I spent yesterday at the regional health authority's central stores. They keep medical supplies on standing carts. They want a low driverless vehicle that drives under a cart, lifts it and carries it to the packing hall, with a charging station that it docks at by itself. The tender covers several sites: 200 vehicles a year, each with its station.

The carts exist. Their flat underside is 440 mm over the floor, with 750 mm free between the legs and 1,250 mm of length. A loaded cart weighs 600 kg, with its centre of gravity up to 1 m over the floor and up to 50 mm off the middle. The lift is 60 mm, done within 5 seconds, with the legs at least 20 mm off the floor. The deck must not sink if power fails.

Laden, it travels at 0.9 m/s and stops within 0.5 m with the power gone. Empty, it turns on the spot in a 1.4 m aisle. The floor is dry concrete with steps and dips of 5 mm, and there is cardboard dust everywhere. People share the aisles, so EN ISO 3691-4 applies.

A shift is 8 hours at an average of 200 W, on the 48 V their electricians are trained for, and that charge must be back in 3 hours. Vehicle and station share a bay 1.9 m long, 0.8 m wide and 1 m high. The vehicle may weigh 300 kg, for the goods lift.

The tender also asks that the authority's own fitters can change a drive wheel or its motor with the body in place, that bearings are stock sizes any dealer sells, and that two people can free a dead vehicle from under a cart.

We are a sheet-metal and machine shop. No large moulds or press tools will be made for this number, and two fitters assemble each vehicle.

# The design

**What the cart leaves us**

The deck's top is 407 mm high when down and 467 mm when up. That leaves 33 mm to drive in under the cart and carries its legs 27 mm off the floor. Over the hoods of its side sensors the vehicle is 676 mm wide, and over its bumpers 1,118 mm long.

I reckon with 250 kg of vehicle, so 850 kg or 8.3 kN laden. The hardest case is a stop with a tall load. At 1.9 m/s² the cart pitches forward with 600 × 1.9 × 1.0 = 1.14 kN m. Its weight, 50 mm ahead of the middle, still holds back with 600 × 9.81 × 0.30 = 1.77 kN m about the front castors' contact, 350 mm ahead.

**Turning on the spot on a floor that isn't flat**

A steered wheel with a fixed axle 200 mm from the other end would swing its far corners through more than 890 mm, and the aisle allows 700. Two driven wheels in the middle, turned against each other, need √(230² + 475²) + 70 + 14 = 612 mm. Four castors carry the ends.

Six wheels on a stiff frame would hang a drive wheel over a dip. The obvious cure, springing each drive wheel down on its own, fails on weight. A laden stop at 1.7 m/s² takes 1.4 kN at the floor, so at a friction of 0.45 the two wheels need 3.2 kN on them. Springs that strong would lift the empty 2.5 kN vehicle off its castors.

So each drive wheel shares a rocker with a front castor, and its grip grows with the load. The pivot lies 215 mm from the wheel and 165 mm from the castor's swivel axis. A die spring adds 2.15 kN at 72 mm, or 155 N m. With an estimated 3.0 kN on each rocker, the wheel gets (3,000 × 0.165 + 155) / 0.38 = 1.7 kN. The castor's trail of 30 mm changes this by about 0.1 kN, down when driving forwards and up in reverse.

The rear castors sit on a cross beam with a pivot of its own, which two springs of 2.4 kN at 100 mm hold level up to 240 N m. Rockers and beam are 15 mm S355 plate. All three pivots use the same pin, seat and 6204 bearings, and rubber buffers end each swing at 3°.

**Driving and braking**

Each wheel has a 48 V, 750 W servo motor with a brake, through 30:1. That gives 2.39 × 30 × 0.9 = 64 N m, or 640 N at the floor, and 100 rpm on a 200 mm wheel is 1.05 m/s. Rolling at 2 % and speeding up at 1 m/s² take 1,020 N for both, or 51 N m each.

The wheels' inner faces are 394 mm apart. Two straight gearmotors would need 2 × (90 + 160) = 500 mm, so the gearboxes are right-angled and the motors lie lengthwise. The gearbox has its own taper roller bearings and carries the wheel on its flange.

The brakes give 2.4 × 30 / 0.1 = 720 N per wheel, or 1.7 m/s² laden, and 1.9 with the gears' friction. The wheel is a sand-cast iron core with 12 mm of hard rubber cured on it, which needs only a small mould. Two grooves and eight pockets in the rim key the tread.

**Raising 600 kg in 200 mm of height**

One hydraulic ram could push hard enough, but it would not keep the deck level, so it would need a linkage as well. Four screw jacks would need a drive to each corner, and guides against the 600 × 1.9 = 1.1 kN with which the load pushes forward in a stop. I choose two scissors side by side, pulled shut by two screws.

The arms are 340 mm long and start at 21°. With about 35 kg of deck the load is 6.2 kN, and the pull is 6.2 / tan 21° = 16.2 kN, or 8.1 kN per screw. With the load 50 mm to one side I estimate up to 13.5 kN on one of them. One fixed bar holds the screws' bearings and the scissors' rear feet, so this pull stays out of the chassis. With the load in the middle a centre bush bears 8,100 / (25 × 15) = 22 MPa, and with the load 50 mm to one side about 29.

A Tr20×4 screw needs 8.1 kN × 9 mm × tan(4.0° + 5.9°) = 12.7 N m. Through the 24 to 36 tooth belt and a 10:1 gearbox, both together ask 1.7 N m of the motor, before losses. It is the wheels' motor again, with 2.39 N m. The thread's lead angle of 4.0° is below its friction angle of 5.9°, so the screws lock. Fresh grease can eat that margin, so the motor's brake holds too.

**Energy and wiring**

The shift takes 1.6 kWh. A lithium iron phosphate pack of 48 V and 50 Ah holds 2.4 kWh in 24 kg; lead-acid would weigh well over twice that. It lies behind the deck, with the switchgear in front of it. Drives, computer and safety controller stand on an aluminium plate in the front bay, which leads their heat into the chassis.

Motor, charging and most scanner cables run between the two frame rails. The wheel motors' leads are tied on the rockers' axis, so swinging does not pull them. The 48 V feed and most signals run along the upper shell's floor.

Both ends have charging contacts, so the vehicle can dock either way round. The station's 10 mm plungers have 10.8 mm of play to each side in the slots. Whether the vehicle steers that closely is to be tested. All contacts stay dead until the docked vehicle asks for charge.

**People in the aisle**

Two safety scanners stand at opposite corners in a 42 mm slot that runs round the body. With them, two safety edges and two stop buttons reach a dual-channel controller, which takes the drives' torque off and lets the brakes close.

**Made without large tools**

At 200 a year the chassis is laser-cut plate, located by tabs and half laps and then welded. The lift's seats are milled afterwards, in one set-up, because welding moves them. The body is 2 mm sheet, rolled to 70 mm at the corners and folded elsewhere. Bars and seats are milled, pins and screws turned. Motors, gearboxes, castors, rails, bearings and most electrics are bought.

**Building and repairing it**

Weld, mill and coat the chassis. Slide in the rockers, complete with drives, from the sides, and lower the beam. Then come the lift, the lower shell with the scanners, the upper shell, the electrics, the deck, and the cover last, which passes over the deck.

For repair, two M10 eye bolts in the deck let a hoist raise the vehicle. The mat's 20 mm holes must first be widened for the bolts' 25 mm collars. Nobody may reach under it while it hangs, so it is first set down on a stand. This isn't in the model yet. It is to be a floor frame of 40 mm tube with four posts, which we weld for each site and which is pushed under from outside. Most of the base plate's middle is open or hidden by the hatch, so the posts bear near its sides: 235 mm from the middle, 195 mm ahead of the drive axle and 268 mm behind it, beside the cross webs. Their heads are 50 mm square, with pins that enter four 16 mm holes in the plate. The vehicle's centre of gravity, by estimate 40 mm behind the axle, lies between them. They hold the plate 300 mm high and the bumpers 295, so a 200 mm wheel passes out over the tube with 55 mm to spare. A wheel comes free after 4 mm, where the shell leaves it 6, and drops out. With the belly hatch off, the gearmotor follows it down out of the rocker's open fork.

**Against the brief**

The model below doesn't yet have the repair stand, nor the hand drive that the lift's emergency lowering needs. These and the test of reversing with a tall cart hold up its release.

- Fit under the cart: met, 33 mm over the deck, 37 mm at each side, and 1,118 of 1,250 mm long.
- Lift: met, 60 mm at 15 mm/s in 4 of 5 s, with the legs 27 mm clear, where 20 is asked.
- No sinking: locked twice; to be tested with fresh grease.
- Speed: met, 1.05 m/s against 0.9, but 0.3 m/s in reverse.
- Stop: 1.05² / (2 × 1.7) = 0.32 m once the brakes bite. The rest of the 0.5 m gives them 0.17 s to close, to be checked with their supplier. At 1.9 m/s² the tyres need a friction of 0.47, and more in reverse, when the stop takes weight off them, so it is to be tested on the dusty floor.
- Turning: met, in 1,224 of 1,400 mm.
- Floor: a 5 mm dip turns a rocker by 5/350 rad and uses 1.0 of its spring's 1.5 mm; to be tested. The frame pitches too, so I expect the spring to run out at about 5.5 mm. Starting with both front castors against a 5 mm step takes about 2.6 × 0.58 = 1.5 kN, all the tyres grip at 0.45, so larger castors or a rolling start must be settled.
- Dust: a lip wipes the deck's skirt, but the lift's greased screws run bare; whether they need bellows is to be tested.
- Load 50 mm off the middle: to be tested. I expect the frame to start giving at 68 mm in a curve and 76 mm in a stop on the brakes.
- EN ISO 3691-4: to be assessed, starting with the safety functions' performance levels and the scanners' fields.
- Shift: met, two thirds of the pack. Recharge: 33 Ah at 15 A, 2.2 of 3 h, met.
- Bay: met, 1,660 of 1,900 mm long docked, 676 of 800 mm wide and 860 of 1,000 mm high.
- Mass: about 250 kg by estimate; to be weighed.
- Two fitters: not shown; the hours and the heaviest lift are to be worked out.
- Wheel and motor change: both come out with the body in place, but not met until the stand is drawn and its strength worked out. Stock bearings: met in the pivots, 6204, on the lift's screws, 7203, and in its arms, bushes PAF 20165 and 25165; those inside the gearboxes, motors and castors are to be checked with the suppliers.
- Dead vehicle: a side socket takes power for the lift and the brakes, and a selector frees the wheels; the push is to be tested. Not met if the lift's electronics have failed, since the deck then stays up: a lift screw needs a hand drive that can be reached under a cart. The way to it and the effort against the closed brake are to be worked out, and it may cost room in the bays.

Three weak spots remain. Braking in reverse in a curve can lift the inner front castor. From full speed that could end in a fall with a tall cart, so the safety controller, which can't tell whether a cart is on the deck, always holds the vehicle to 0.3 m/s in reverse. A load 50 mm off the middle has its centre of gravity 170 mm inside the line from drive wheel to rear castor, and 118 mm once the frame has leaned by 3°. To fall it must rise √(1.0² + 0.118²) - 1.0 = 0.0069 m, or 6.9 mm, and a stop from 0.3 m/s can lift it by 0.3² / (2 × 9.81) = 0.0046 m, or 4.6 mm. This is to be tested with the worst load, and backing out 1.5 m takes 5 s. With less than about 280 kg on the deck, one rear castor may hang over a one-sided step; softer beam springs would prevent it, and what they cost in steadiness is to be worked out. Rubber treads will probably wear sooner than polyurethane, so their life must be settled with the rubber's supplier.

design.py (build123d, millimetres) builds the pieces and their assembly, and ends with product, the parts list, where each made piece names the folder of its shop programs. Its other words: bodies: what moves as one, the first standing still; joins: how the copies of a body hold; joints: a tree, each at 0 in the pose drawn; stops: copies that meet at the end of a range; loops: pins that close a linkage; couples: gears, screws, belts and cables; followers: pushed along until they touch; rolls: how it runs on the floor; springs: their two ends; cables: drawn only; order: each copy with the way it comes from, and how far; show: about six seconds of the product at work; along: threaded on before the wire is fixed; carries: the load of its use; yearly: how many are made in a year; spec: the ratings, loads, sizes and flows of such a product; drives: what moves each axis; tools: tool points with their payload. Part 1 of 5:

FILE: design.py
"""Latent lifting AGV: two drive wheels on rockers, four castors and a scissor lift of 60 mm; it stands at its charging station.

The origin lies on the floor under the drive axle. The end with the screen points to -y.
"""

import math
from typing import NamedTuple

from build123d import *


# ---------------------------------------------------------------- sizes

# Shells
WIDTH, LENGTH, CORNER = 600, 1090, 70
SIDE, END = WIDTH / 2, LENGTH / 2
SKIN = 2  # sheet thickness and inner bend radius
LOWER_Z, LEDGE_Z, SOFFIT_Z, COVER_Z = 22, 170, 212, 390
COVER_T = 4
WAIST_X, WAIST_Y, WAIST_CHAMFER = 255, 475, 135  # the wall at the back of the scanner slot
WAIST_LAND = 5  # ledge and soffit reach this far inside that wall's face
NOTCH_X, NOTCH_Y, NOTCH_Z = 183, -430, 120  # the corner that the front scanner stands in
SCANNER_D, SCANNER_AT = 100, (243, -488)
SCANNER_PLATE, SCANNER_PLATE_T, SCANNER_GAP = 110, 4, 2  # the plate under a scanner, and its shims
SCANNER_PLUG_Z, SCANNER_PLUG_D, SCANNER_PLUG_OUT = 22, 18, 16
SLOT_X, SLOT_Z, SLOT_W, SLOT_H = 40, 74, 36, 64  # the charging slots
SLOT_SCREW_XS, SLOT_SCREW_Z = (14, 32, 50, 68), 114
FRONT_SCREW_X, FRONT_SCREW_Z = 204, 247
LAMP_Z, LAMP_H = 297, 20
SPEAKER_Z, SPEAKER_D = 302, 58
STOP_Y, STOP_Z, CUP_D, CUP_DEPTH = 330, 282, 66, 34
ISOLATOR_Y, SOCKET_Y = 180, 95  # two more cups in the left side
POCKET_Y, POCKET_Z, POCKET_L, POCKET_H, POCKET_DEPTH = 338, 346, 145, 24, 24
HOOD_Y, HOOD_Z, HOOD_W, HOOD_L = 452, 358, 40, 35
EYE_X, EYE_Y, EYE_D = 210, -445, 30  # the holes in the cover that the cart sensors look through
PANE_SCREW_OUT, PANE_SCREW_PITCH = 30, 20  # two screws stand beside each of those holes
PANE_L, PANE_W = 60, 42  # they hold a pane under it
EYE_Z = 366  # underside of the lugs that carry those sensors
LUG_W, LUG_T = 28, 4
LUG_SIDE_YS = (-380, 0, 250, 460)  # none stands over the battery
CORNER_SCREW = 22  # the cover's front screws lie so far out, each way, from the corners' axes
BUMPER_Z, BUMPER_H, BUMPER_OUT, BUMPER_GAP = 29, 18, 14, 40
CHANNEL_DEPTH, CHANNEL_WEB, CHANNEL_LIP, CHANNEL_MOUTH = 8, 2, 1.5, 10  # a C-rail for the safety edge's T-foot
FOOT_PLAY, END_CAP_L = 0.3, 14
BUMPER_SIDE_YS, BUMPER_END_XS, BUMPER_LEAD_Y = (130, 440), (60, 170), 50  # screws and lead
WHEEL_ARCH_XS, WHEEL_ARCH_Y, WHEEL_ARCH_Z, WHEEL_ARCH_TOP = (190, 253), 94, 165, SOFFIT_Z + 2 * SKIN  # an arch over each drive wheel laps the soffit

# Control recess
PANEL_Z, PANEL_W, PANEL_H, PANEL_DEPTH, PANEL_LEAN = 311, 296, 112, 29, 15
BEZEL_W, BEZEL_H, BEZEL_SCREWS = 326, 136, (314, 124)
SCREEN_AT, SCREEN = (23, -5), (132, 96)
BUTTON_XS, BUTTON_YS = (-118, -70, 120), (31, -28)
PANEL_HOLE = 22.3  # IEC 60947-5-1 mounting hole of 22 mm controls

# Deck
DECK_W, DECK_L, DECK_Z, DECK_T, MAT_T = 510, 670, 396, 8, 3
DECK_SCREWS = [(x, y) for x in (-132, 132) for y in (-172, 172)]
LIFTING_HOLES = [(0, -197), (0, 197)]  # plugged; with M10 eye bolts in them a hoist lifts the vehicle, or the deck alone
MAT_PITCH, MAT_MARK, MAT_MARK_W, MAT_MARK_DEPTH = 28, 24, 0.5, 0.3
SKIRT_H, SKIRT_T, SKIRT_GAP = 70, 3, 3  # the skirt is flush with the deck's rim, and stays in the cover's opening through the stroke
WIPER_T, WIPER_W, WIPER_PRESS = 1, 12, 0.2  # a rubber lip under the cover closes the gap round the skirt

# Chassis
PLATE, BASE_Z, FLOOR_Z, FLOOR_T = 8, 25, 170, 10
FLOOR_SEAT_DEPTH, TABLE_SEAT_DEPTH, GUIDE_SEAT_W, SEAT_CORNER = 2, 1, 24, 9  # milled seats; a rail is set against its seat's inner wall
BASE_TOP, FLOOR_TOP = BASE_Z + PLATE, FLOOR_Z + FLOOR_T
FLOOR_SEAT_Z = FLOOR_TOP - FLOOR_SEAT_DEPTH
RAIL_X, FLOOR_X, FLOOR_FRONT, FLOOR_REAR = 70, 172, -436, 298
WEB_X, WEB_TOE_X, WEB_TOE_H, WEB_REACH, WEB_REAR_Y = 160, 235, 30, 42, 290  # a web stands so far before and behind the rockers' seats
TAB_YS, TAB_L, TAB_H, TAB_PLAY = (-380, -100), 40, 6, 0.5
TUNNEL_W, TUNNEL_Z = 112, 132  # the cable way through the webs
TIE_XS, TIE_YS, GROMMET_HOLE = (-48, 0, 48), (-400, -60, 160, 450), 22  # holes for the ties that hold the spine's cables, and for grommets
PEDESTAL_Z, PEDESTAL_W, PEDESTAL_L = 55, 230, 88
DRIVE_BAY_XS, DRIVE_BAY_YS, HAND_HOLE = (78, 170), (-58, 266), (100, 84)  # a gearmotor drops out through the base plate, and a hand reaches its plugs
HATCH_X, HATCH_LAP = 188, 18
STAND_POINTS, STAND_HOLE = [(x, y) for x in (-235, 235) for y in (-195, 268)], 16  # the repair stand's 50 mm heads bear here, beside the webs and clear of openings and hatch
FRONT_POSTS, REAR_POSTS = [*[(x, y) for x in (-232, 232) for y in (-235, 235)], (0, -455)], [(-100, 455), (100, 455)]
POSTS = FRONT_POSTS + REAR_POSTS
WAIST_SPACER_D, WAIST_SPACER_WALL = 12, 2.5
POST_D, POST_L = 16, LEDGE_Z - SKIN - BASE_TOP

# Running gear
WHEEL_D, WHEEL_W, TRACK, CORE_D, RIM_D, HUB_T = 200, 50, 444, 176, 158, 12
AXLE_Z = WHEEL_D / 2
WHEEL_PILOT, WHEEL_PILOT_L, WHEEL_CIRCLE = 25, 4, 46
TREAD_GROOVE, TREAD_GROOVE_DEPTH, TREAD_GROOVE_PITCH, TREAD_STUD_D, TREAD_STUD_L = 8, 2, 26, 10, 4  # the tread is keyed into the rim
ROCKER_X, ROCKER_T, ROCKER_EYE = 178, 15, 56
# With 600 kg 1 m over the floor, the frame stays off its buffers with the load 105 ahead of the middle in a stop on the brakes (1.9 m/s2), or 100 to one side in a curve (1 m/s2)
PIVOT_Y, PIVOT_H, PIVOT_KEEL, SWING = -215, 60, 48, 3  # keel: pin to the rocker's underside
ARCH, ARCH_TOP, ARCH_FOOT = 25, 53, 56  # rockers and beam arch over their seats and the webs' toes, so far under the pin
PIVOT_Z = BASE_TOP + PIVOT_H
WEB_YS = (PIVOT_Y - WEB_REACH, PIVOT_Y + WEB_REACH, WEB_REAR_Y)
BEAM_Y, BEAM_Z = 380, PEDESTAL_Z + PLATE + PIVOT_H
SEAT_W, SEAT_L, SEAT_GAP, SEAT_FLOOR, SEAT_SCREWS = 59, 64, 19, 32, (39, 44)
PIVOT_D, PIVOT_BEARING_D, PIVOT_BEARING_W, PIVOT_RELIEF = 20, 47, 14, 40  # bearing 6204
SPACER_D, SPACER_L = 28, SEAT_W / 2 - PIVOT_BEARING_W - ROCKER_T / 2
BUFFER_D, BUFFER_H, BUFFER_ARM = 20, 8, 66
SPRING_D, SPRING_BORE, SPRING_FREE, SPRING_FITTED = 32, 16, 76, 65  # ISO 10243 die springs
ROCKER_SPRING_RATE, BEAM_SPRING_RATE = 172, 218  # heavy and extra heavy: they press with 2.15 and 2.4 kN on a level floor
SPRING_OUT, ROCKER_SPRING_ARM, BEAM_SPRING_ARM = 27, 72, 100  # a spring presses each drive wheel down, and two hold the beam level up to 240 N m
SPRING_FOOT_D, SPRING_FOOT_H, ROCKER_SPRING_LIFT = 20, 29, 1.5  # each spring's washer stops on its post's foot; a level rocker holds it so far off, and stays sprung in a 5 mm dip
SPRING_LUG, SPRING_LUG_SLOT = (40, 38, 10), (26, 22)
THICK_WASHER_D, THICK_WASHER_T = 30, 3
CASTOR_H, CASTOR_D, CASTOR_TRAIL, CASTOR_PLATE, CASTOR_SCREWS = 110, 75, 30, (110, 86), (88, 64)
CASTOR_FRONT_Y, CASTOR_REAR_X, CASTOR_ROOM, PAD_T = -380, 195, 162, 10
CASTORS = [(ROCKER_X, CASTOR_FRONT_Y), (-ROCKER_X, CASTOR_FRONT_Y), (CASTOR_REAR_X, BEAM_Y), (-CASTOR_REAR_X, BEAM_Y)]
GEAR_FACE, GEAR_DEPTH, GEAR_PILOT, GEAR_CIRCLE, GEAR_INPUT = 106, 90, 70, 92, 100
GEAR_X = ROCKER_X - ROCKER_T / 2
HUB_X = TRACK / 2 - WHEEL_W / 2
MOTOR_W, MOTOR_L, MOTOR_PILOT, MOTOR_CIRCLE, MOTOR_SHAFT = 80, 160, 70, 90, 19  # 80 mm servo flange
MOTOR_PLUGS, MOTOR_PLUG_OUT = (95, 145), 46  # power and encoder, behind the flange and off the axis
WHEEL_RATIO, LIFT_RATIO = 30, 10

# Lift
STROKE, ARM_L, ARM_T, ARM_EYE, ARM_WAIST = 60, 340, 15, 20, 29
FIXED_Y, FOOT_Z, HEAD_Z = 155, 225, 347  # the scissors' rear pins, and the heights of the pins when down
ARM_ANGLE = math.degrees(math.asin((HEAD_Z - FOOT_Z) / ARM_L))
SLIDE_Y = FIXED_Y - math.sqrt(ARM_L**2 - (HEAD_Z - FOOT_Z) ** 2)
TRAVEL = FIXED_Y - math.sqrt(ARM_L**2 - (HEAD_Z - FOOT_Z + STROKE) ** 2) - SLIDE_Y
CROSS_Y, CROSS_Z = (FIXED_Y + SLIDE_Y) / 2, (FOOT_Z + HEAD_Z) / 2
PIN_D, PIN_PLAY, PIN_HEAD, PIN_SEAT, PIN_GRUB = 20, 0.04, 28, 26, 17
BUSH_D, BUSH_PRESS, BUSH_L, BUSH_FLANGE, BUSH_FLANGE_T = 23, 0.06, 15, 30, 1.5  # dry bush PAF 20165
CENTRE_D, CENTRE_SEAT_D, CENTRE_FLANGE, CENTRE_PRESS = 25, 28, 35, 0.05  # the centre pin is pressed into the inner arm, and turns in the outer arm's dry bush PAF 25165
ARM_PITCH = ARM_T + BUSH_FLANGE_T + 0.5  # each arm has 0.5 of end play
INNER_X = 132  # the inner arms' bars end here
OUTER_X = INNER_X + ARM_PITCH
BAR_W, FIXED_TOP, CROSSHEAD_H, SLIDER_H, LUG_L = 44, 30, 46, 32, 60
SCREW_X, SCREW_D, SCREW_PITCH, SCREW_REACH, SCREW_THREAD = 80, 20, 4, 333, 115  # Tr20x4 to ISO 2904, greased, self-locking
JOURNAL_D, THRUST_D, THRUST_W, THRUST_RELIEF = 17, 40, 12, 35  # bearing 7203
KEY_W, KEY_L, KEY_DEPTH = 5, 28, 3  # DIN 6885
NUT_D, NUT_FLANGE, NUT_FLANGE_T, NUT_CIRCLE = 28, 48, 12, 38
GUIDE_W, GUIDE_L, GUIDE_PITCH, GUIDE_Y, GUIDE_FOOT_X, GUIDE_HEAD_X = 15, 140, 60, -147, 120, 105
CARRIAGE_H, CARRIAGE_SCREWS = 24, (38, 30)  # HGW15 carriage
TABLE_W, TABLE_L, TABLE_T = 300, 444, 10
TABLE_Z = DECK_Z - TABLE_T
TABLE_LUG_SCREWS = (24, 48)  # from the lug's outer end
FIXED_SCREWS, MOTOR_PLATE_X, MOTOR_PLATE_ZS = (96, 22), 24, (200, 244)
LIFT_MOTOR_Z, LIFT_GEAR_L, LIFT_PILOT, LIFT_CIRCLE, LIFT_SHAFT, MOTOR_PLATE_T = 326, 110, 50, 70, 20, 10
LIFT_GEAR_D, JACK_L, JACK_HEAD = 82, 40, 5.3  # an M8 bolt under the gearbox tensions the belt
BELT_PITCH, BELT_W, BELT_Y, PULLEY_W, MOTOR_TEETH, SCREW_TEETH = 8, 30, 217, 38, 24, 36  # HTD 8M
ROD_X, ROD_D, ROD_L, ROD_IN, OVERRUN = 24, 16, 370, 24, 0.5  # nuts on two threaded rods are the crosshead's stops
STOP_NUT_T, JAM_NUT_T = 14.8, 8  # ISO 4032 and ISO 4035
SWITCH_X, SWITCH_LEAD, SWITCH_SCREWS = 42, 2, (14, 25)  # lead: the crosshead's travel from a switch's signal to the end
SWITCH_YS = (SLIDE_Y - BAR_W / 2 + SWITCH_LEAD, SLIDE_Y + TRAVEL + BAR_W / 2 - SWITCH_LEAD)
IMU_Y = 50

# The tray in the rear bay: battery, main fuse and switchgear
TRAY_X, TRAY_FRONT, TRAY_T, TRAY_FEET = 196, 260, 6, [(-162, 270), (146, 270)]
TRAY_Z = SOFFIT_Z + SKIN
TRAY_TOP = TRAY_Z + TRAY_T
BATTERY, BATTERY_AT, BATTERY_SCREWS, BATTERY_CORNER = (440, 190, 166), (32, 437), (416, 166), 12  # 13.9 litres for 2.4 kWh; it lifts out behind the deck
SWITCHGEAR, SWITCHGEAR_Y, SWITCHGEAR_PITCH = (50, 44, 64), 300, 56
SWITCHGEAR_XS = [(k - 1) * SWITCHGEAR_PITCH for k in range(5)]  # two charge contactors, two drive contactors, precharge relay
FUSE_BOX, FUSE_BOX_X, MAIN_FUSE, FUSE_AT = (106, 44, 64), -140, (26, 54, 30), (-243, 386)
POLE_D, POLE_H, POLE_X, ENTRY_DEPTH = 14, 4, 13, 8  # M6 poles stand on top of the units; the thinner leads go so deep into clamps
BUSBAR_W, BUSBAR_T, BUSBAR_PITCH = 15, 3, SWITCHGEAR_PITCH - 2 * POLE_X

# The power plate in the front bay: drives, computer and controls
POWER_X, POWER_YS, POWER_T, POWER_CHAMFER = 219, (-442, -226), 6, 81
POWER_TOP = FLOOR_TOP + POWER_T
RISER_WINDOW, RISER_Y, POWER_SCREWS = (88, 94), -283, [(s * x, y) for s in (1, -1) for x, y in ((53, -282), (155, -400))]
DRIVE, DRIVE_X, DRIVE_YS, DRIVE_PAD, COMPUTER = (45, 140, 110), 133, (-255, -308), 1, (50, 140, 100)
DIN_Y, DIN_L, DIN_SCREW_X = -392, 250, 105  # IEC 60715 rail 35 x 7.5
MODULE_H, MODULE_DEPTH = 100, 100
MODULES = {  # middle and width on the vehicle's rail, then on the station's
    "radio": (-104, 40), "terminals": (-60, 44), "converter": (-14, 44), "brake relay": (21, 22), "safety": (79, 90),
    "modem": (-100, 40), "controller": (-30, 90), "supply": (42, 44), "breaker": (90, 36),
}

# Board and charging contacts
SHELF_X, SHELF_YS, BOARD_AT = -174, (-200, -30), (-224, -115)  # a shelf of the soffit carries the board
BOARD, BOARD_SCREWS, BOARD_STAND, BOARD_T = (150, 96), (140, 86), 10, 1.6
BOARD_COVER_YS, BOARD_COVER_ZS, BOARD_LUG_YS = (-204, -32), (244, 310), (-160, -70)
BOARD_PLUGS = {  # middles of the sockets on the board
    "trunk": (42, 40), "panel": (68, -22), "front cart": (68, 1), "right sounder": (68, 15), "right lamps": (68, 29), "right side": (20, 40),
    "left sounder": (-68, -22), "left lamps": (-68, -6), "rear cart": (-68, 10), "left side": (-68, 26),
    "lift down": (-40, -40), "lift up": (46, -40), "inertial": (24, -40),
}
BRACKET_Z, BRACKET_BACK, STRIP_Y, STRIP_L = 228, -468, -482, 280  # the terminal strip behind the front
BLOCK_SIZE, CONTACT, CONTACT_SUNK, CONTACT_SCREW_DZ, LUG_WINDOW = (152, 86, 28), (28, 52, 8), 16, 19, 24  # charging contacts
COLLAR_WALL, COLLAR_PLAY, COLLAR_H = 2, 0.2, SKIN + 1  # an insulating collar lines each slot, and leaves its plunger 10.8 to each side

# The charging station, a cabinet of its own on the floor
CABINET_W, CABINET_Y, CABINET_L, CABINET_Z, LID_Z, LID_H = 360, 590, 500, 20, 550, 15
CABINET_X, CABINET_REAR = CABINET_W / 2, CABINET_Y + CABINET_L
FRONT_W, FRONT_T = 320, 3
RETURN_X, FRONT_EDGE_X, FRONT_EDGE_ZS = 135, 148, (60, 210, 360, 520)
BACKPLATE_X, BACKPLATE_ZS = 72, (335, 512)
NAMEPLATE, NAMEPLATE_Z, REFLECTOR, REFLECTOR_Z, TARGET, TARGET_Z = (96, 42), 481, (74, 52), 417, (146, 8), 358
LIGHT_AT, LIGHT_D, LIGHT_FOOT_D, LIGHT_BASE_H, LIGHT_TIER, LIGHT_CAP_H = (-95, 665), 50, 90, 152, 47, 17
LID_SCREEN_AT, LID_SCREEN = (0, 905), (146, 204)
WHIP_AT, WHIP_H, WHIP_PLATE = (135, 1045), 230, (70, 50)
LID_LUG_YS = (730, 980)
PLINTH, PLINTH_X, PLINTH_L = 25, 160, 480
PLINTH_SCREW_Y, ANCHOR_Y, ANCHOR_D = 220, 170, 11  # the anchors are the site's
CABINET_FLOOR_Z, CABINET_SEAM_X = PLINTH, -158  # the walls are butt welded at the rear
DOOR, DOOR_Z, DOOR_LAP, FAN_AT, FAN_SCREWS = (300, 290), 195, 22, (0, 70), 71.5
CHARGER, CHARGER_Y, CHARGER_SCREWS = (160, 280, 110), 880, (176, 240)
HEAD, HEAD_BOSS, HEAD_SCREWS, PLUNGER = (150, 60, 20), (116, 46, 40), (134, 40), (10, 40)  # the charging head
INLET_AT, INLET, INLET_FLANGE, INLET_SCREW_X, EARTH_AT = (100, 400), (30, 48, 36), (62, 58, 3), 24, (120, 1050)
BACKPLATE, BACKPLATE_Z, BACKPLATE_T, BACKPLATE_STAND = (260, 210), 423, 5, 16
BACKPLATE_FACE = CABINET_Y + FRONT_T + BACKPLATE_STAND + BACKPLATE_T
DIN_Z = 472

CLEARANCE = {3: 3.4, 4: 4.5, 5: 5.5, 6: 6.6, 8: 9, 10: 11, 16: 17.5}  # ISO 273 medium
PITCH = {3: 0.5, 4: 0.7, 5: 0.8, 6: 1, 8: 1.25, 10: 1.5, 16: 2}
CLINCH_HOLE = 5.4  # of an M4 self-clinching nut
SINK = 2.24  # ISO 10642 head over thread diameter
SIDES = (1, -1)
UP, DOWN, RIGHT, LEFT, BACK, FORE = (0, 0, 1), (0, 0, -1), (1, 0, 0), (-1, 0, 0), (0, 1, 0), (0, -1, 0)
STANDING = (Align.CENTER, Align.CENTER, Align.MIN)
CUT = Mode.SUBTRACT


# ---------------------------------------------------------------- features


def place(origin, z=UP, x=None):
    return Plane(origin=origin, x_dir=x, z_dir=z).location


def grid(pitches, z=0, centre=(0, 0)):
    """The four corners of a rectangular hole pattern."""
    return [(centre[0] + i * pitches[0] / 2, centre[1] + j * pitches[1] / 2, z) for i in SIDES for j in SIDES]


def circle(d, count, z=0, start=0, centre=(0, 0)):
    """The points of a bolt circle."""
    turns = [math.radians(start + k * 360 / count) for k in range(count)]
    return [(centre[0] + d / 2 * math.cos(t), centre[1] + d / 2 * math.sin(t), z) for t in turns]


def block(xs, ys, zs, mode=Mode.ADD):
    with Locations((sum(xs) / 2, sum(ys) / 2, sum(zs) / 2)):
        Box(*(abs(b - a) for a, b in (xs, ys, zs)), mode=mode)


def peg(start, along, d, length, mode=Mode.ADD):
    with Locations(place(start, along)):
        Cylinder(d / 2, length, align=STANDING, mode=mode)


def turned(*outline):
    """A body of revolution about z, from its outline as (diameter, z)."""
    with BuildSketch(Plane.XZ) as section:
        Polygon(*[(d / 2, z) for d, z in outline], align=None)
    revolve(section.sketch, Axis.Z)


def folded(*corners, t=SKIN, r=None, plane=Plane.XY):
    """The section of a folded or rolled sheet, from its outer line, which runs anticlockwise; r is the inner radius."""
    with BuildLine(mode=Mode.PRIVATE) as outer:
        FilletPolyline(*corners, radius=(r or t) + t)
    return plane * Face(outer.wire().offset_2d(t, side=Side.LEFT, closed=True))


def tray(length, width, height):
    """A sheet box on z = 0 with four walls folded up; the walls all but meet at the corners."""
    x, y, bend = length / 2, width / 2, 2 * SKIN
    extrude(folded((-y, height), (-y, 0), (y, 0), (y, height), plane=Plane.YZ), x - bend - 1, both=True)
    extrude(folded((-x, height), (-x, 0), (x, 0), (x, height), plane=Plane.XZ), y - bend - 1, both=True)
    for s in SIDES:
        block((-x + SKIN + 0.3, x - SKIN - 0.3), (s * y, s * (y - SKIN)), (bend + 1, height))
        block((s * x, s * (x - SKIN)), (-y + SKIN, y - SKIN), (bend + 1, height))


def waist(inset=0):
    """The corners of the wall at the back of the scanner slot."""
    x, y, c = WAIST_X - inset, WAIST_Y - inset, WAIST_CHAMFER - inset * (2 - math.sqrt(2))
    half = [(x - c, -y), (x, c - y), (x, y - c), (x - c, y)]
    return half + [(-u, -v) for u, v in half]


class Holes(NamedTuple):
    """Like holes: their mouths, the way in, diameter and depth. A tapped hole has its thread's diameter and depth."""

    at: list
    along: tuple
    d: float
    depth: float
    tap: bool = False
    blind: bool = False
    sink: float = 0
    ream: bool = False

    @property
    def core(self):
        return round(self.d - PITCH[self.d] + 0.01, 1) if self.tap else self.d

    @property
    def drilled(self):
        return self.depth + (3 * PITCH[self.d] if self.tap and self.blind else 0)


def tapped(at, along, thread, depth, blind=False):
    return Holes(at, along, thread, depth, tap=True, blind=blind)


def clear(at, along, thread, depth):
    return Holes(at, along, CLEARANCE[thread], depth)


def clinched(at, along):
    """Holes for M4 self-clinching nuts, which stand on the sheet's far face."""
    return Holes(at, along, CLINCH_HOLE, SKIN)


def sunk(at, along, thread, depth):
    return Holes(at, along, CLEARANCE[thread], depth, sink=round(SINK * thread + 0.05, 1))


def drill(*patterns):
    for h in patterns:
        with Locations(*[place(p, h.along) for p in h.at]):
            Cylinder(h.d / 2, h.depth, align=STANDING, mode=CUT)
            if h.drilled > h.depth:
                Cylinder(h.core / 2, h.drilled, align=STANDING, mode=CUT)
            if h.sink:
                Cone(h.sink / 2, h.d / 2, (h.sink - h.d) / 2, align=STANDING, mode=CUT)


def window(plane, width, height, r, depth, at=(0, 0)):
    """Cuts a round-cornered opening both ways from a plane."""
    with BuildSketch(plane) as opening:
        with Locations(at):
            SlotOverall(width, height) if 2 * r == height else RectangleRounded(width, height, r)
    extrude(opening.sketch, depth, both=True, mode=CUT)


# ---------------------------------------------------------------- places

ENDS = [Location(), Rot(0, 0, 180)]  # what stands at the front stands at the rear too, turned about the middle
FRONT_FACE = Plane.XZ.offset(END)  # u = x, v = z
SIDE_FACES = [Plane.YZ.offset(s * SIDE) for s in SIDES]  # u = y, v = z
CORNERS = [Pos(i * (SIDE - CORNER), j * (END - CORNER)) * Rot(0, 0, turn) for i, j, turn in ((1, -1, -90), (-1, -1, 180), (1, 1, 0), (-1, 1, 90))]
PANEL_FRAME = place((0, -END, PANEL_Z), FORE, RIGHT)
PANEL_FACE = Pos(0, 0, -PANEL_DEPTH) * Rot(-PANEL_LEAN, 0, 0)  # within the panel's frame
PANEL = PANEL_FRAME * PANEL_FACE
PIVOTS = [Pos(ROCKER_X, PIVOT_Y, PIVOT_Z), Pos(-ROCKER_X, PIVOT_Y, PIVOT_Z) * Rot(0, 0, 180), Pos(0, BEAM_Y, BEAM_Z) * Rot(0, 0, 90)]
PIVOT_AXES = [p * Rot(0, 90, 0) for p in PIVOTS]
SPRING_POSTS = [  # at the two rockers, then at the beam; x runs along the arm, and y points away from it
    *[Pos(s * (ROCKER_X + SPRING_OUT), PIVOT_Y + ROCKER_SPRING_ARM, BASE_TOP) * Rot(0, 0, -90 * s) for s in SIDES],
    *[Pos(s * BEAM_SPRING_ARM, BEAM_Y + s * SPRING_OUT, PEDESTAL_Z + PLATE) * Rot(0, 0, 90 - 90 * s) for s in SIDES],
]
GEARBOXES = [place((s * GEAR_X, 0, AXLE_Z), (s, 0, 0), (0, 0, -s)) for s in SIDES]
HUBS = [g * Pos(0, 0, HUB_X - GEAR_X) for g in GEARBOXES]
CORES = [hub * Pos(0, 0, HUB_T) * Rot(180, 0, 0) for hub in HUBS]
FIXED_REAR = FIXED_Y + BAR_W / 2
LIFT_GEARBOX = place((0, FIXED_REAR, LIFT_MOTOR_Z), BACK, DOWN)
MOTORS = [*[place((s * (GEAR_X - GEAR_DEPTH / 2), GEAR_INPUT, AXLE_Z), FORE, (-s, 0, 0)) for s in SIDES], LIFT_GEARBOX * Pos(0, 0, -LIFT_GEAR_L)]
LIFT_SCREWS = [place((s * SCREW_X, FIXED_Y - BAR_W / 2, FOOT_Z), BACK, UP) for s in SIDES]
LIFT_NUTS = [place((s * SCREW_X, SLIDE_Y - BAR_W / 2, FOOT_Z), FORE, RIGHT) for s in SIDES]
PULLEY_AT = BELT_Y - FIXED_Y + BAR_W / 2  # the pulley's middle, from the screw's shoulder
ARMS = [  # two inner arms, then two outer ones; z points outward from the face that bears the bushes' flanges
    place((s * (x + BUSH_FLANGE_T + 0.25), CROSS_Y, CROSS_Z), (s, 0, 0), (0, math.cos(math.radians(ARM_ANGLE)), rise * math.sin(math.radians(ARM_ANGLE))))
    for x, rise in ((INNER_X, -1), (OUTER_X, 1)) for s in SIDES
]
ARM_ENDS = [(INNER_X, FIXED_Y, FOOT_Z), (OUTER_X, SLIDE_Y, FOOT_Z), (INNER_X, SLIDE_Y, HEAD_Z), (OUTER_X, FIXED_Y, HEAD_Z)]
GUIDES = [*[Pos(s * GUIDE_FOOT_X, GUIDE_Y, FLOOR_SEAT_Z) for s in SIDES], *[Pos(s * GUIDE_HEAD_X, GUIDE_Y, TABLE_Z + TABLE_SEAT_DEPTH) * Rot(0, 180, 0) for s in SIDES]]
CARRIAGES = [g * Pos(0, SLIDE_Y - GUIDE_Y, 0) for g in GUIDES]
SWITCHES = [Pos(-SWITCH_X, SWITCH_YS[0], FLOOR_TOP) * Rot(0, 0, 180), Pos(SWITCH_X, SWITCH_YS[1], FLOOR_TOP)]
WELLS = [end * Pos(0, 0, NOTCH_Z) for end in ENDS]
SCANNER_PLATES = [well * Pos(*SCANNER_AT, SCANNER_GAP) for well in WELLS]
SCANNERS = [plate * Pos(0, 0, SCANNER_PLATE_T) for plate in SCANNER_PLATES]
LUG_X = SIDE - SKIN - LUG_W / 2
COVER_LUGS = [(s * LUG_X, y) for s in SIDES for y in LUG_SIDE_YS]
CORNER_LUGS = [corner * Pos(CORNER_SCREW, CORNER_SCREW, COVER_Z - LUG_T) * Rot(0, 0, 45) for corner in CORNERS[:2]]
BOARD_LUGS = [(-LUG_X, y) for y in BOARD_LUG_YS]
LID_LUGS = [(s * (CABINET_X - SKIN - LUG_W / 2), y) for s in SIDES for y in LID_LUG_YS]
CUPS = [place((s * (SIDE - CUP_DEPTH), y, STOP_Z), (s, 0, 0), BACK) for s, y in ((1, STOP_Y), (-1, STOP_Y), (-1, SOCKET_Y), (-1, ISOLATOR_Y))]
STOPS, (SOCKET, ISOLATOR) = CUPS[:2], CUPS[2:]
POCKETS = [place((s * (SIDE - SKIN - POCKET_DEPTH), POCKET_Y, POCKET_Z), (s, 0, 0), BACK) for s in SIDES]
HOODS = [place((s * SIDE, HOOD_Y, HOOD_Z), (s, 0, 0), BACK) for s in SIDES]
EYES = [Pos(s * EYE_X, s * EYE_Y, EYE_Z) * Rot(0, 0, 90 - 90 * s) for s in SIDES]
PANES = [eye * Pos(0, 0, COVER_Z - EYE_Z) for eye in EYES]
SPEAKERS = [place((s * SIDE, 0, SPEAKER_Z), (s, 0, 0), BACK) for s in SIDES]
CONTACT_BLOCKS = [end * place((0, -END + SKIN, SLOT_Z), FORE, RIGHT) for end in ENDS]
BOARD_PLACE = Pos(*BOARD_AT, SOFFIT_Z + BOARD_STAND) * Rot(0, 0, -90)
DRIVES = [Pos(s * DRIVE_X, y, POWER_TOP) * Rot(0, 0, -90 * s) for s, y in ((1, DRIVE_YS[0]), (-1, DRIVE_YS[0]), (1, DRIVE_YS[1]))]  # right wheel, left wheel, lift
COMPUTER_PLACE = Pos(-DRIVE_X, DRIVE_YS[1], POWER_TOP) * Rot(0, 0, 90)
SWITCHGEARS = [Pos(x, SWITCHGEAR_Y, TRAY_TOP) for x in SWITCHGEAR_XS]
CHARGE_CONTACTORS, DRIVE_CONTACTORS, PRECHARGE_RELAY = SWITCHGEARS[:2], SWITCHGEARS[2:4], SWITCHGEARS[4]
FUSE_BOX_PLACE, MAIN_FUSE_PLACE = Pos(FUSE_BOX_X, SWITCHGEAR_Y, TRAY_TOP), Pos(*FUSE_AT, TRAY_TOP)
CABINET_FRONT = place((0, CABINET_Y + FRONT_T, 0), FORE, RIGHT)
BACKPLATE_PLACE = place((0, BACKPLATE_FACE, 0), FORE, RIGHT)
DIN_RAILS = [Pos(0, DIN_Y, POWER_TOP), place((0, BACKPLATE_FACE, DIN_Z), BACK, RIGHT)]
DOOR_PLACE = place((0, CABINET_REAR + SKIN, DOOR_Z), FORE, RIGHT)
LID_Y = CABINET_Y + CABINET_L / 2
LID_PLACE = Pos(0, LID_Y, LID_Z)
PLINTHS = [Pos(s * PLINTH_X, LID_Y, 0) for s in SIDES]
HEAD_PLACE = CABINET_FRONT * Pos(0, SLOT_Z, FRONT_T)
INLET_PLACE = place((INLET_AT[0], CABINET_REAR, INLET_AT[1]), BACK, RIGHT)


# ---------------------------------------------------------------- chassis


def seat_screws(pivot, z):
    return [(*tuple((pivot * Pos(p)).position)[:2], z) for p in grid(SEAT_SCREWS)]


def buffers(pivot, z):
    return [(*tuple((pivot * Pos(0, s * BUFFER_ARM)).position)[:2], z) for s in SIDES]


def bumper_screws(inset, z):
    """The mouths of the bumpers' screw holes and their ways in, on the outline that lies so far inside the shell's face."""
    sides = [([(s * (SIDE - inset), j * y, z) for j in (-1, 1) for y in BUMPER_SIDE_YS], (-s, 0, 0)) for s in SIDES]
    return [*sides, *[([(i * x, j * (END - inset), z) for i in SIDES for x in BUMPER_END_XS], (0, -j, 0)) for j in (-1, 1)]]


def under(frames, points, z):
    """Where these points of each frame lie in plan, at a height z."""
    return [(*(round(v, 3) for v in tuple((frame * Pos(*p[:2])).position)[:2]), z) for frame in frames for p in points]


BASE_INSET, BASE_NOTCH = SKIN + 1.5, 16  # the lower band clears the plate by 1.5 all round, and its clinch nuts pass in notches
HATCH_YS = (DRIVE_BAY_YS[0] - HATCH_LAP, DRIVE_BAY_YS[1] + HATCH_LAP)
HATCH_SCREWS = [(s * x, y, 0) for s in SIDES for x, y in ((150, HATCH_YS[0] + 8), (HATCH_X - 8, 130), (150, HATCH_YS[1] - 8))]
MOTOR_PLUG_Y = GEAR_INPUT + sum(MOTOR_PLUGS) / 2
BASE_HOLES = [
    sunk(seat_screws(PIVOTS[0], 0) + seat_screws(PIVOTS[1], 0), UP, 8, PLATE),
    sunk([(x, y, 0) for x, y in POSTS], UP, 6, PLATE),
    tapped(buffers(PIVOTS[0], PLATE) + buffers(PIVOTS[1], PLATE), DOWN, 6, PLATE),
    sunk(under(SPRING_POSTS[:2], [(0, 0)], 0), UP, 8, PLATE),
    tapped(HATCH_SCREWS, UP, 4, PLATE),
]
TAB_SLOTS = [(s * RAIL_X, y) for s in SIDES for y in TAB_YS]


def make_base_plate():
    with BuildPart() as plate:
        with BuildSketch():
            RectangleRounded(WIDTH - 2 * BASE_INSET, LENGTH - 2 * BASE_INSET, CORNER - BASE_INSET)
            with Locations(*[p[:2] for at, _ in bumper_screws(SKIN, 0) for p in at]):
                RectangleRounded(BASE_NOTCH, BASE_NOTCH, 3, mode=CUT)
            with Locations(*CASTORS):
                Circle(CASTOR_ROOM / 2, mode=CUT)
            with Locations(*[(s * SIDE, 0) for s in SIDES]):  # a worn wheel drops out through here
                RectangleRounded(WIDTH - TRACK + WHEEL_W + 12, WHEEL_D + 6, 12, mode=CUT)
            (inner, outer), (front, rear) = DRIVE_BAY_XS, DRIVE_BAY_YS
            for x, y in ((outer, rear), (TRACK / 2, WHEEL_D / 2 + 3)):  # and then its motor with the gearbox
                with Locations(*[(s * (inner + x) / 2, (front + y) / 2) for s in SIDES]):
                    RectangleRounded(x - inner, y - front, 6, mode=CUT)
            with Locations((0, MOTOR_PLUG_Y)):
                RectangleRounded(*HAND_HOLE, 20, mode=CUT)
            with Locations(*[(x, y) for x in TIE_XS for y in TIE_YS]):
                Circle(4, mode=CUT)
            with Locations(*STAND_POINTS):  # the repair stand's pins enter here
                Circle(STAND_HOLE / 2, mode=CUT)
            with Locations((0, BEAM_Y)):  # the driver reaches the beam's seat through here
                RectangleRounded(72, 66, 10, mode=CUT)
            with Locations(*under(SPRING_POSTS[2:], [(0, 0)], 0)):  # and its springs' posts through here
                Circle(10, mode=CUT)
            with Locations(*TAB_SLOTS):
                Rectangle(PLATE + TAB_PLAY, TAB_L + TAB_PLAY, mode=CUT)
        extrude(amount=PLATE)
        drill(*BASE_HOLES)
    return plate.part


def make_belly_hatch():
    """It closes the openings under both gearmotors."""
    with BuildPart() as hatch:
        with BuildSketch():
            with Locations((0, sum(HATCH_YS) / 2)):
                RectangleRounded(2 * HATCH_X, HATCH_YS[1] - HATCH_YS[0], 12)
        extrude(amount=SKIN)
        drill(clear(HATCH_SCREWS, UP, 4, SKIN))
    return hatch.part


def make_frame_rail():
    """x runs along the vehicle, y is the height over the floor."""
    notch, lap_z = PEDESTAL_L / 2, (BASE_TOP + FLOOR_Z) / 2
    with BuildPart() as rail:
        with BuildSketch():
            Polygon((FLOOR_FRONT, BASE_TOP), (BEAM_Y + notch, BASE_TOP), (BEAM_Y + notch, PEDESTAL_Z), (BEAM_Y - notch, PEDESTAL_Z), (BEAM_Y - notch, FLOOR_Z), (FLOOR_FRONT, FLOOR_Z), align=None)
            with Locations(*[(y, lap_z) for y in TAB_YS]):
                Rectangle(TAB_L, FLOOR_Z - BASE_TOP + 2 * TAB_H)
            with Locations(*[(y, FLOOR_Z) for y in WEB_YS]):
                Rectangle(PLATE + TAB_PLAY, FLOOR_Z - BASE_TOP, mode=CUT)
            with Locations((-340, lap_z), (-70, lap_z), (80, lap_z), (MOTOR_PLUG_Y, lap_z)):
                RectangleRounded(96, 84, 20, mode=CUT)
        extrude(amount=PLATE / 2, both=True)
    return rail.part


def make_cross_web():
    """y is the height over the floor. Its toes stiffen the base plate out past the rockers' seats."""
    half = [(WEB_TOE_X, BASE_TOP), (WEB_TOE_X, BASE_TOP + 8), (ROCKER_X + ROCKER_T, BASE_TOP + WEB_TOE_H), (WEB_X, BASE_TOP + WEB_TOE_H), (WEB_X, FLOOR_Z)]
    with BuildPart() as web:
        with BuildSketch() as outline:
            Polygon(*half, *[(-x, z) for x, z in half[::-1]], align=None)
            fillet([v for v in outline.vertices() if abs(v.X) == WEB_X and v.Y < FLOOR_Z], 8)
            with Locations(*[(s * RAIL_X, BASE_TOP) for s in SIDES]):
                Rectangle(PLATE + TAB_PLAY, FLOOR_Z - BASE_TOP, mode=CUT)
            with Locations((0, BASE_TOP)):
                RectangleRounded(TUNNEL_W, 2 * (TUNNEL_Z - BASE_TOP), 20, mode=CUT)
        extrude(amount=PLATE / 2, both=True)
    return web.part


PEDESTAL_HOLES = [sunk(grid(SEAT_SCREWS[::-1]), UP, 8, PLATE), tapped([(s * BUFFER_ARM, 0, PLATE) for s in SIDES], DOWN, 6, PLATE),
                  sunk([(s * BEAM_SPRING_ARM, s * SPRING_OUT, 0) for s in SIDES], UP, 8, PLATE)]


def make_beam_pedestal():
    with BuildPart() as plate:
        with BuildSketch():
            RectangleRounded(PEDESTAL_W, PEDESTAL_L - 2 * TAB_PLAY, 10)
        extrude(amount=PLATE)
        drill(*PEDESTAL_HOLES)
    return plate.part


def guide_screws(x, z):
    return [(s * x, GUIDE_Y + k * GUIDE_PITCH, z) for s in SIDES for k in (-1, 0, 1)]


def guide_seats(x):
    """The middle and the size of the seat of each of two rails."""
    return [((s * (x + (GUIDE_SEAT_W - GUIDE_W) / 2), GUIDE_Y), (GUIDE_SEAT_W, GUIDE_L + 2 * SEAT_CORNER)) for s in SIDES]


def mill_seats(seats, z, depth):
    for middle, size in seats:
        window(Plane.XY.offset(z), *size, SEAT_CORNER, depth, middle)


IMU_SCREWS = [(0, s * 24) for s in SIDES]
LIFT_LEAD_YS = [FIXED_REAR - LIFT_GEAR_L - behind for behind in MOTOR_PLUGS]
FLOOR_SEATS = [*guide_seats(GUIDE_FOOT_X), ((0, FIXED_Y + MOTOR_PLATE_T / 2 + 0.5), (2 * (INNER_X + SEAT_CORNER), BAR_W + MOTOR_PLATE_T + 1))]
SEAT_LAND = FLOOR_T - FLOOR_SEAT_DEPTH
FLOOR_SEAT_HOLES = [tapped(grid(FIXED_SCREWS, SEAT_LAND, (0, FIXED_Y)), DOWN, 8, SEAT_LAND), tapped(guide_screws(GUIDE_FOOT_X, SEAT_LAND), DOWN, 4, SEAT_LAND)]
FLOOR_HOLES = [
    tapped([(x, y, FLOOR_T) for x, y in TRAY_FEET], DOWN, 6, FLOOR_T),
    tapped([(x, y, FLOOR_T) for x, y in POWER_SCREWS], DOWN, 4, FLOOR_T),
    tapped([*[(-SWITCH_X, SWITCH_YS[0] - y, FLOOR_T) for y in SWITCH_SCREWS], *[(SWITCH_X, SWITCH_YS[1] + y, FLOOR_T) for y in SWITCH_SCREWS],
            *[(x, IMU_Y + y, FLOOR_T) for x, y in IMU_SCREWS]], DOWN, 3, FLOOR_T),
]


def make_lift_floor():
    with BuildPart() as plate:
        with BuildSketch() as outline:
            with Locations((0, (FLOOR_FRONT + FLOOR_REAR) / 2)):
                Rectangle(2 * FLOOR_X, FLOOR_REAR - FLOOR_FRONT)
            chamfer(outline.vertices().group_by(Axis.Y)[0], 25)
            chamfer(outline.vertices().group_by(Axis.Y)[-1], 15)
            with Locations((0, BELT_Y + PULLEY_W / 2 + 3)):  # the pulleys dip into this, and they and the belt slide off in it
                RectangleRounded(2 * SCREW_X + 108, 2 * PULLEY_W + 16, 10, mode=CUT)
            with Locations((0, RISER_Y)):
                RectangleRounded(*RISER_WINDOW, 5, mode=CUT)
            with Locations(*[(s * 120, y) for s in SIDES for y in (-335, IMU_Y - 25)]):
                RectangleRounded(46, 130, 20, mode=CUT)
            with Locations(*[(0, y) for y in LIFT_LEAD_YS]):
                Circle(GROMMET_HOLE / 2, mode=CUT)
            with Locations(*TAB_SLOTS):
                Rectangle(PLATE + TAB_PLAY, TAB_L + TAB_PLAY, mode=CUT)
        extrude(amount=FLOOR_T)
        mill_seats(FLOOR_SEATS, FLOOR_T, FLOOR_SEAT_DEPTH)
        drill(*FLOOR_HOLES, *FLOOR_SEAT_HOLES)
    return plate.part


POST_HOLES = [tapped([(0, 0, 0)], UP, 6, 17, blind=True), tapped([(0, 0, POST_L)], DOWN, 6, 17, blind=True)]


def make_shell_post():
    with BuildPart() as post:
        Cylinder(POST_D / 2, POST_L, align=STANDING)
        chamfer(post.edges().filter_by(GeomType.CIRCLE), 0.5)
        drill(*POST_HOLES)
    return post.part


def make_tube(length):
    with BuildPart() as spacer:
        Cylinder(WAIST_SPACER_D / 2, length, align=STANDING)
        Cylinder(WAIST_SPACER_D / 2 - WAIST_SPACER_WALL, length, align=STANDING, mode=CUT)
    return spacer.part


def make_waist_spacer():
    return make_tube(SOFFIT_Z - LEDGE_Z)


def make_tray_spacer():
    return make_tube(TRAY_Z - FLOOR_TOP)


def feet(size):
    """The two screws of a unit with a foot at each end of its second size."""
    return [(0, s * (size[1] / 2 + 7)) for s in SIDES]


SWITCHGEAR_FEET = under([*SWITCHGEARS, FUSE_BOX_PLACE], feet(SWITCHGEAR), TRAY_T) + under([MAIN_FUSE_PLACE], feet(MAIN_FUSE), TRAY_T)
TRAY_HOLES = [sunk([(x, y, TRAY_T) for x, y in REAR_POSTS], DOWN, 6, TRAY_T), sunk([(x, y, TRAY_T) for x, y in TRAY_FEET], DOWN, 6, TRAY_T),
              tapped(grid(BATTERY_SCREWS, TRAY_T, BATTERY_AT), DOWN, 5, TRAY_T), tapped(SWITCHGEAR_FEET, DOWN, 4, TRAY_T)]


def make_battery_tray():
    """It lies on the two rear posts and on two spacers; its front carries the switchgear, and its wing the main fuse."""
    with BuildPart() as plate:
        with BuildSketch():
            with Locations(BATTERY_AT):
                RectangleRounded(*BATTERY[:2], BATTERY_CORNER)
            with Locations((0, (TRAY_FRONT + FUSE_AT[1]) / 2)):
                RectangleRounded(2 * TRAY_X, FUSE_AT[1] - TRAY_FRONT, 6)
            with Locations((FUSE_AT[0] + 30, FUSE_AT[1])):
                RectangleRounded(MAIN_FUSE[0] + 60, MAIN_FUSE[1] + 28, 3)
            with Locations(*[(BATTERY_AT[0], BATTERY_AT[1] + y) for y in (-36, 56)]):
                RectangleRounded(340, 50, 20, mode=CUT)
        extrude(amount=TRAY_T)
        drill(*TRAY_HOLES)
    return plate.part


BUSBAR_L = BUSBAR_PITCH + BUSBAR_W
BUSBAR_HOLES = clear([(s * BUSBAR_PITCH / 2, 0, BUSBAR_T) for s in SIDES], DOWN, 6, BUSBAR_T)


def make_busbar():
    with BuildPart() as bar:
        Box(BUSBAR_L, BUSBAR_W, BUSBAR_T, align=STANDING)
        drill(BUSBAR_HOLES)
    return bar.part


DIN_SCREWS = [(k * DIN_SCREW_X, 0) for k in (-1, 0, 1)]
POWER_HOLES = [tapped(under([*DRIVES, COMPUTER_PLACE], feet(DRIVE), POWER_T) + under(DIN_RAILS[:1], DIN_SCREWS, POWER_T), DOWN, 4, POWER_T),
               clear([(x, y, POWER_T) for x, y in POWER_SCREWS], DOWN, 4, POWER_T)]


def make_power_plate():
    """It leads the drives' heat into the chassis."""
    with BuildPart() as plate:
        with BuildSketch() as outline:
            with Locations((0, sum(POWER_YS) / 2)):
                Rectangle(2 * POWER_X, POWER_YS[1] - POWER_YS[0])
            chamfer(outline.vertices().group_by(Axis.Y)[0], POWER_CHAMFER)
            fillet(outline.vertices(), 6)
            with Locations((0, RISER_Y)):
                RectangleRounded(*RISER_WINDOW, 5, mode=CUT)
        extrude(amount=POWER_T)
        drill(*POWER_HOLES)
    return plate.part


# ---------------------------------------------------------------- running gear

ROCKER_AXLE = (-PIVOT_Y, AXLE_Z - PIVOT_Z)
PIVOT_LEAD_IN = 0.8
ROCKER_PIVOTS = [Holes([(0, 0, s * ROCKER_T / 2)], (0, 0, -s), PIVOT_D, ROCKER_T, sink=PIVOT_D + 2 * PIVOT_LEAD_IN, ream=True) for s in SIDES]  # H7, with a lead-in on each face
ARCH_LINE = [(-ARCH_FOOT, -PIVOT_KEEL), (-ARCH_TOP, -ARCH), (ARCH_TOP, -ARCH), (ARCH_FOOT, -PIVOT_KEEL)]
GEAR_BOLTS = [p for p in circle(GEAR_CIRCLE, 8, 0, 22.5) if p[0] < GEAR_PILOT / 2]  # the upper six of the gearbox's eight holes; x is down

ROCKER_SCREWS = clear([(ROCKER_AXLE[0] + y, ROCKER_AXLE[1] - x, ROCKER_T / 2) for x, y, _ in GEAR_BOLTS], DOWN, 8, ROCKER_T)


def make_rocker(bore=GEAR_PILOT):
    """About its pivot: x runs back to the drive wheel, y is up. It sits on the gearbox's pilot with a fork, so the gearmotor leaves downward."""
    castor, pad, (axle, rise) = CASTOR_FRONT_Y - PIVOT_Y, CASTOR_H + PAD_T - PIVOT_Z, ROCKER_AXLE
    with BuildPart() as rocker:
        with BuildSketch() as outline:
            Polygon((axle, -PIVOT_KEEL), (axle, rise + ROCKER_EYE), (axle - 60, rise + ROCKER_EYE), (40, 44), (-35, 44), (castor + 55, pad + 28), (castor - 24, pad + 28),
                    (castor - 24, pad), (castor + 45, pad), (-80, -PIVOT_KEEL), *ARCH_LINE, align=None)
            fillet([v for v in outline.vertices() if v.Y > pad and v.X < axle], 20)
            fillet([v for v in outline.vertices() if v.Y == -ARCH], 8)
            with Locations(ROCKER_AXLE):
                Circle(ROCKER_EYE)
                Circle(bore / 2, mode=CUT)
                Rectangle(GEAR_PILOT + 1, 2 * ROCKER_EYE, align=(Align.CENTER, Align.MAX), mode=CUT)
        extrude(amount=ROCKER_T / 2, both=True)
        drill(*ROCKER_PIVOTS, ROCKER_SCREWS)
    return rocker.part


def make_rear_beam():
    """About its pivot: x runs across, y is up."""
    pad = CASTOR_H + PAD_T - BEAM_Z
    half = [(BEAM_SPRING_ARM + SPRING_LUG[0] / 2, -PIVOT_KEEL), (CASTOR_REAR_X - 57, pad), (CASTOR_REAR_X + 30, pad), (CASTOR_REAR_X + 30, pad + 24), (90, 42)]
    with BuildPart() as beam:
        with BuildSketch() as outline:
            Polygon(*ARCH_LINE, *half, *[(-x, y) for x, y in half[::-1]], align=None)
            fillet([v for v in outline.vertices() if v.Y > 0], 15)
            fillet([v for v in outline.vertices() if v.Y == -ARCH], 8)
        extrude(amount=ROCKER_T / 2, both=True)
        drill(ROCKER_PIVOTS[1])
    return beam.part


PAD_HOLES = [tapped(grid(CASTOR_SCREWS, PAD_T), DOWN, 8, PAD_T)]


def make_castor_pad():
    with BuildPart() as pad:
        with BuildSketch():
            RectangleRounded(*CASTOR_PLATE, 10)
        extrude(amount=PAD_T)
        drill(*PAD_HOLES)
    return pad.part


def make_spring_lug():
    """z = 0 on its top, about the post. It is welded to its arm in a jig that holds it from the pin's bore, and lifts the spring's washer."""
    length, width, t = SPRING_LUG
    with BuildPart() as lug:
        with BuildSketch() as outline:
            with Locations((0, (ROCKER_T + width) / 2 - SPRING_OUT)):
                Rectangle(length, width)
            fillet(outline.vertices().group_by(Axis.Y)[-1], 12)
            SlotOverall(*SPRING_LUG_SLOT, mode=CUT)
        extrude(amount=-t)
    return lug.part


SPRING_STEM_D, SPRING_POST_L = SPRING_BORE - 0.4, SPRING_FOOT_H + THICK_WASHER_T + SPRING_FITTED
SPRING_POST_OUTLINE = [(SPRING_STEM_D - 2, SPRING_POST_L), (SPRING_STEM_D, SPRING_POST_L - 1), (SPRING_STEM_D, SPRING_FOOT_H), (SPRING_FOOT_D, SPRING_FOOT_H)]
SPRING_POST_HOLES = [tapped([(0, 0, 0)], UP, 8, 15, blind=True), tapped([(0, 0, SPRING_POST_L)], DOWN, 8, 24, blind=True)]


def make_spring_post():
    """The screw in its top draws the spring down to its fitted length."""
    with BuildPart() as post:
        turned((0, SPRING_POST_L), *SPRING_POST_OUTLINE, (SPRING_FOOT_D, 0), (0, 0))
        drill(*SPRING_POST_HOLES)
    return post.part


SEAT_TOP, SEAT_CHAMFER, SEAT_FLOAT, SEAT_LEAD_IN = 32, 14, 0.3, 1
SEAT_GUIDE, SEAT_RELIEF_L = SPACER_D + 1, PIVOT_BEARING_W + SEAT_FLOAT + 1  # the narrow bore keeps a spacer in line until the pin is in
SEAT_TAPS = tapped(grid(SEAT_SCREWS, -PIVOT_H), UP, 8, 14, blind=True)


def make_bearing_seat():
    """About the pin, which lies along x."""
    with BuildPart() as seat:
        block((-SEAT_W / 2, SEAT_W / 2), (-SEAT_L / 2, SEAT_L / 2), (-PIVOT_H, SEAT_TOP))
        chamfer(seat.edges().filter_by(Axis.X).group_by(Axis.Z)[-1], SEAT_CHAMFER)
        block((-SEAT_GAP / 2, SEAT_GAP / 2), (-SEAT_L, SEAT_L), (SEAT_FLOOR - PIVOT_H, SEAT_TOP), CUT)
        with BuildSketch(Plane.XZ):
            with Locations((0, SEAT_TOP)):
                Trapezoid(SEAT_GAP + 2 * SEAT_LEAD_IN, SEAT_LEAD_IN, 45, rotation=180, align=(Align.CENTER, Align.MIN))
        extrude(amount=SEAT_L, both=True, mode=CUT)
        peg((-SEAT_W / 2, 0, 0), RIGHT, SEAT_GUIDE, SEAT_W, CUT)
        for s in SIDES:
            peg((s * SEAT_W / 2, 0, 0), (-s, 0, 0), PIVOT_RELIEF, SEAT_RELIEF_L, CUT)
            drill(Holes([(s * SEAT_W / 2, 0, 0)], (-s, 0, 0), PIVOT_BEARING_D, PIVOT_BEARING_W + SEAT_FLOAT, sink=PIVOT_BEARING_D + 1))
        drill(SEAT_TAPS)
    return seat.part


PIVOT_SHANK, PIVOT_THREAD, PIVOT_END, PIVOT_HEAD_H, PIVOT_FLATS = SEAT_W + SPACER_L - 3, 16, SEAT_W + SPACER_L + 11, 7, 24
PIVOT_FIT = PIVOT_D - 0.02  # a slip fit in arm and bearings, which the nut then clamps
PIVOT_OUTLINE = [(SPACER_D - 1, -PIVOT_HEAD_H), (SPACER_D, 0.5 - PIVOT_HEAD_H), (SPACER_D, 0), (PIVOT_FIT, 0), (PIVOT_FIT, PIVOT_SHANK - 1), (PIVOT_FIT - 2, PIVOT_SHANK),
                 (13.6, PIVOT_SHANK), (13.6, PIVOT_SHANK + 3), (PIVOT_THREAD, PIVOT_SHANK + 3), (PIVOT_THREAD, PIVOT_END - 1), (PIVOT_THREAD - 2, PIVOT_END)]


def make_pivot_pin():
    """z = 0 under the head; the end is threaded M16x1.5."""
    with BuildPart() as pin:
        turned((0, -PIVOT_HEAD_H), *PIVOT_OUTLINE, (0, PIVOT_END))
        for s in SIDES:
            block((-SPACER_D, SPACER_D), (s * PIVOT_FLATS / 2, s * SPACER_D), (-PIVOT_HEAD_H, -2), CUT)
    return pin.part


SPACER_BORE = PIVOT_D + 0.2


def make_pivot_spacer():
    with BuildPart() as spacer:
        Cylinder(SPACER_D / 2, SPACER_L, align=STANDING)
        Cylinder(SPACER_BORE / 2, SPACER_L, align=STANDING, mode=CUT)
    return spacer.part


CORE_OUT, CORE_IN = HUB_T, HUB_T - WHEEL_W
CORE_MIDDLE = (CORE_IN + CORE_OUT) / 2
CORE_SCREWS = clear(circle(WHEEL_CIRCLE, 6, HUB_T), DOWN, 8, HUB_T)
TREAD_GROOVES = [CORE_MIDDLE + (s * TREAD_GROOVE_PITCH - TREAD_GROOVE) / 2 for s in (-1, 1)]  # where each begins
TREAD_STUDS = [Holes([(x, y, z)], (-2 * x / CORE_D, -2 * y / CORE_D, 0), TREAD_STUD_D, TREAD_STUD_L, blind=True) for x, y, z in circle(CORE_D, 8, CORE_MIDDLE)]


def keyed_rim():
    """The rim's outline from the open side to the web: two grooves keep the tread from walking off."""
    root = CORE_D - 2 * TREAD_GROOVE_DEPTH
    return [(CORE_D, CORE_IN), *[p for z in TREAD_GROOVES for p in ((CORE_D, z), (root, z), (root, z + TREAD_GROOVE), (CORE_D, z + TREAD_GROOVE))], (CORE_D, CORE_OUT)]


def make_wheel_core():
    """The web's face at z = HUB_T lies on the gearbox's flange, so the wheel is free once it has left its pilot."""
    with BuildPart() as core:
        turned((WHEEL_PILOT, 0), (RIM_D, 0), (RIM_D, CORE_IN), *keyed_rim(), (WHEEL_PILOT + 1, HUB_T), (WHEEL_PILOT, HUB_T - 0.5))
        drill(CORE_SCREWS, *TREAD_STUDS)
    return core.part


def make_wheel_tread():
    """Bonded to the rim, whose grooves and pockets it fills."""
    with BuildPart() as tread:
        turned(*keyed_rim()[::-1], (WHEEL_D, CORE_IN), (WHEEL_D, CORE_OUT))
        fillet(tread.edges().filter_by(GeomType.CIRCLE).group_by(SortBy.RADIUS)[-1], 4)
        for h in TREAD_STUDS:
            peg(Vector(h.at[0]) - Vector(h.along), h.along, h.d, h.depth + 1)
    return tread.part


def make_dust_cover():
    with BuildPart() as cover:
        with BuildSketch():
            Circle(RIM_D / 2 - 1)
            with PolarLocations(WHEEL_CIRCLE / 2, 6):
                Circle(CLEARANCE[8] / 2, mode=CUT)
        extrude(amount=SKIN)
    return cover.part


# ---------------------------------------------------------------- lift

ARM_HOLES = [Holes([(s * ARM_L / 2, 0, 0) for s in SIDES], UP, BUSH_D, ARM_T, ream=True), Holes([(0, 0, 0)], UP, CENTRE_SEAT_D, ARM_T, ream=True)]


def make_scissor_arm():
    with BuildPart() as arm:
        with BuildSketch():
            with BuildLine() as line:
                taper = math.asin((ARM_WAIST - ARM_EYE) / (ARM_L / 2))
                u, v = math.sin(taper), math.cos(taper)
                ThreePointArc((-ARM_WAIST * u, ARM_WAIST * v), (0, ARM_WAIST), (ARM_WAIST * u, ARM_WAIST * v))
                for s in SIDES:
                    eye = (s * (ARM_L / 2 + ARM_EYE * u), ARM_EYE * v)
                    Line((s * ARM_WAIST * u, ARM_WAIST * v), eye)
                    RadiusArc(eye, (s * (ARM_L / 2 + ARM_EYE), 0), s * ARM_EYE)
                mirror(line.line, Plane.XZ)
            make_face()
        extrude(amount=ARM_T)
        drill(*ARM_HOLES)
    return arm.part


PIN_SHANK, PIN_HEAD_H, PIN_ROOT = PIN_D - PIN_PLAY, 4, 1
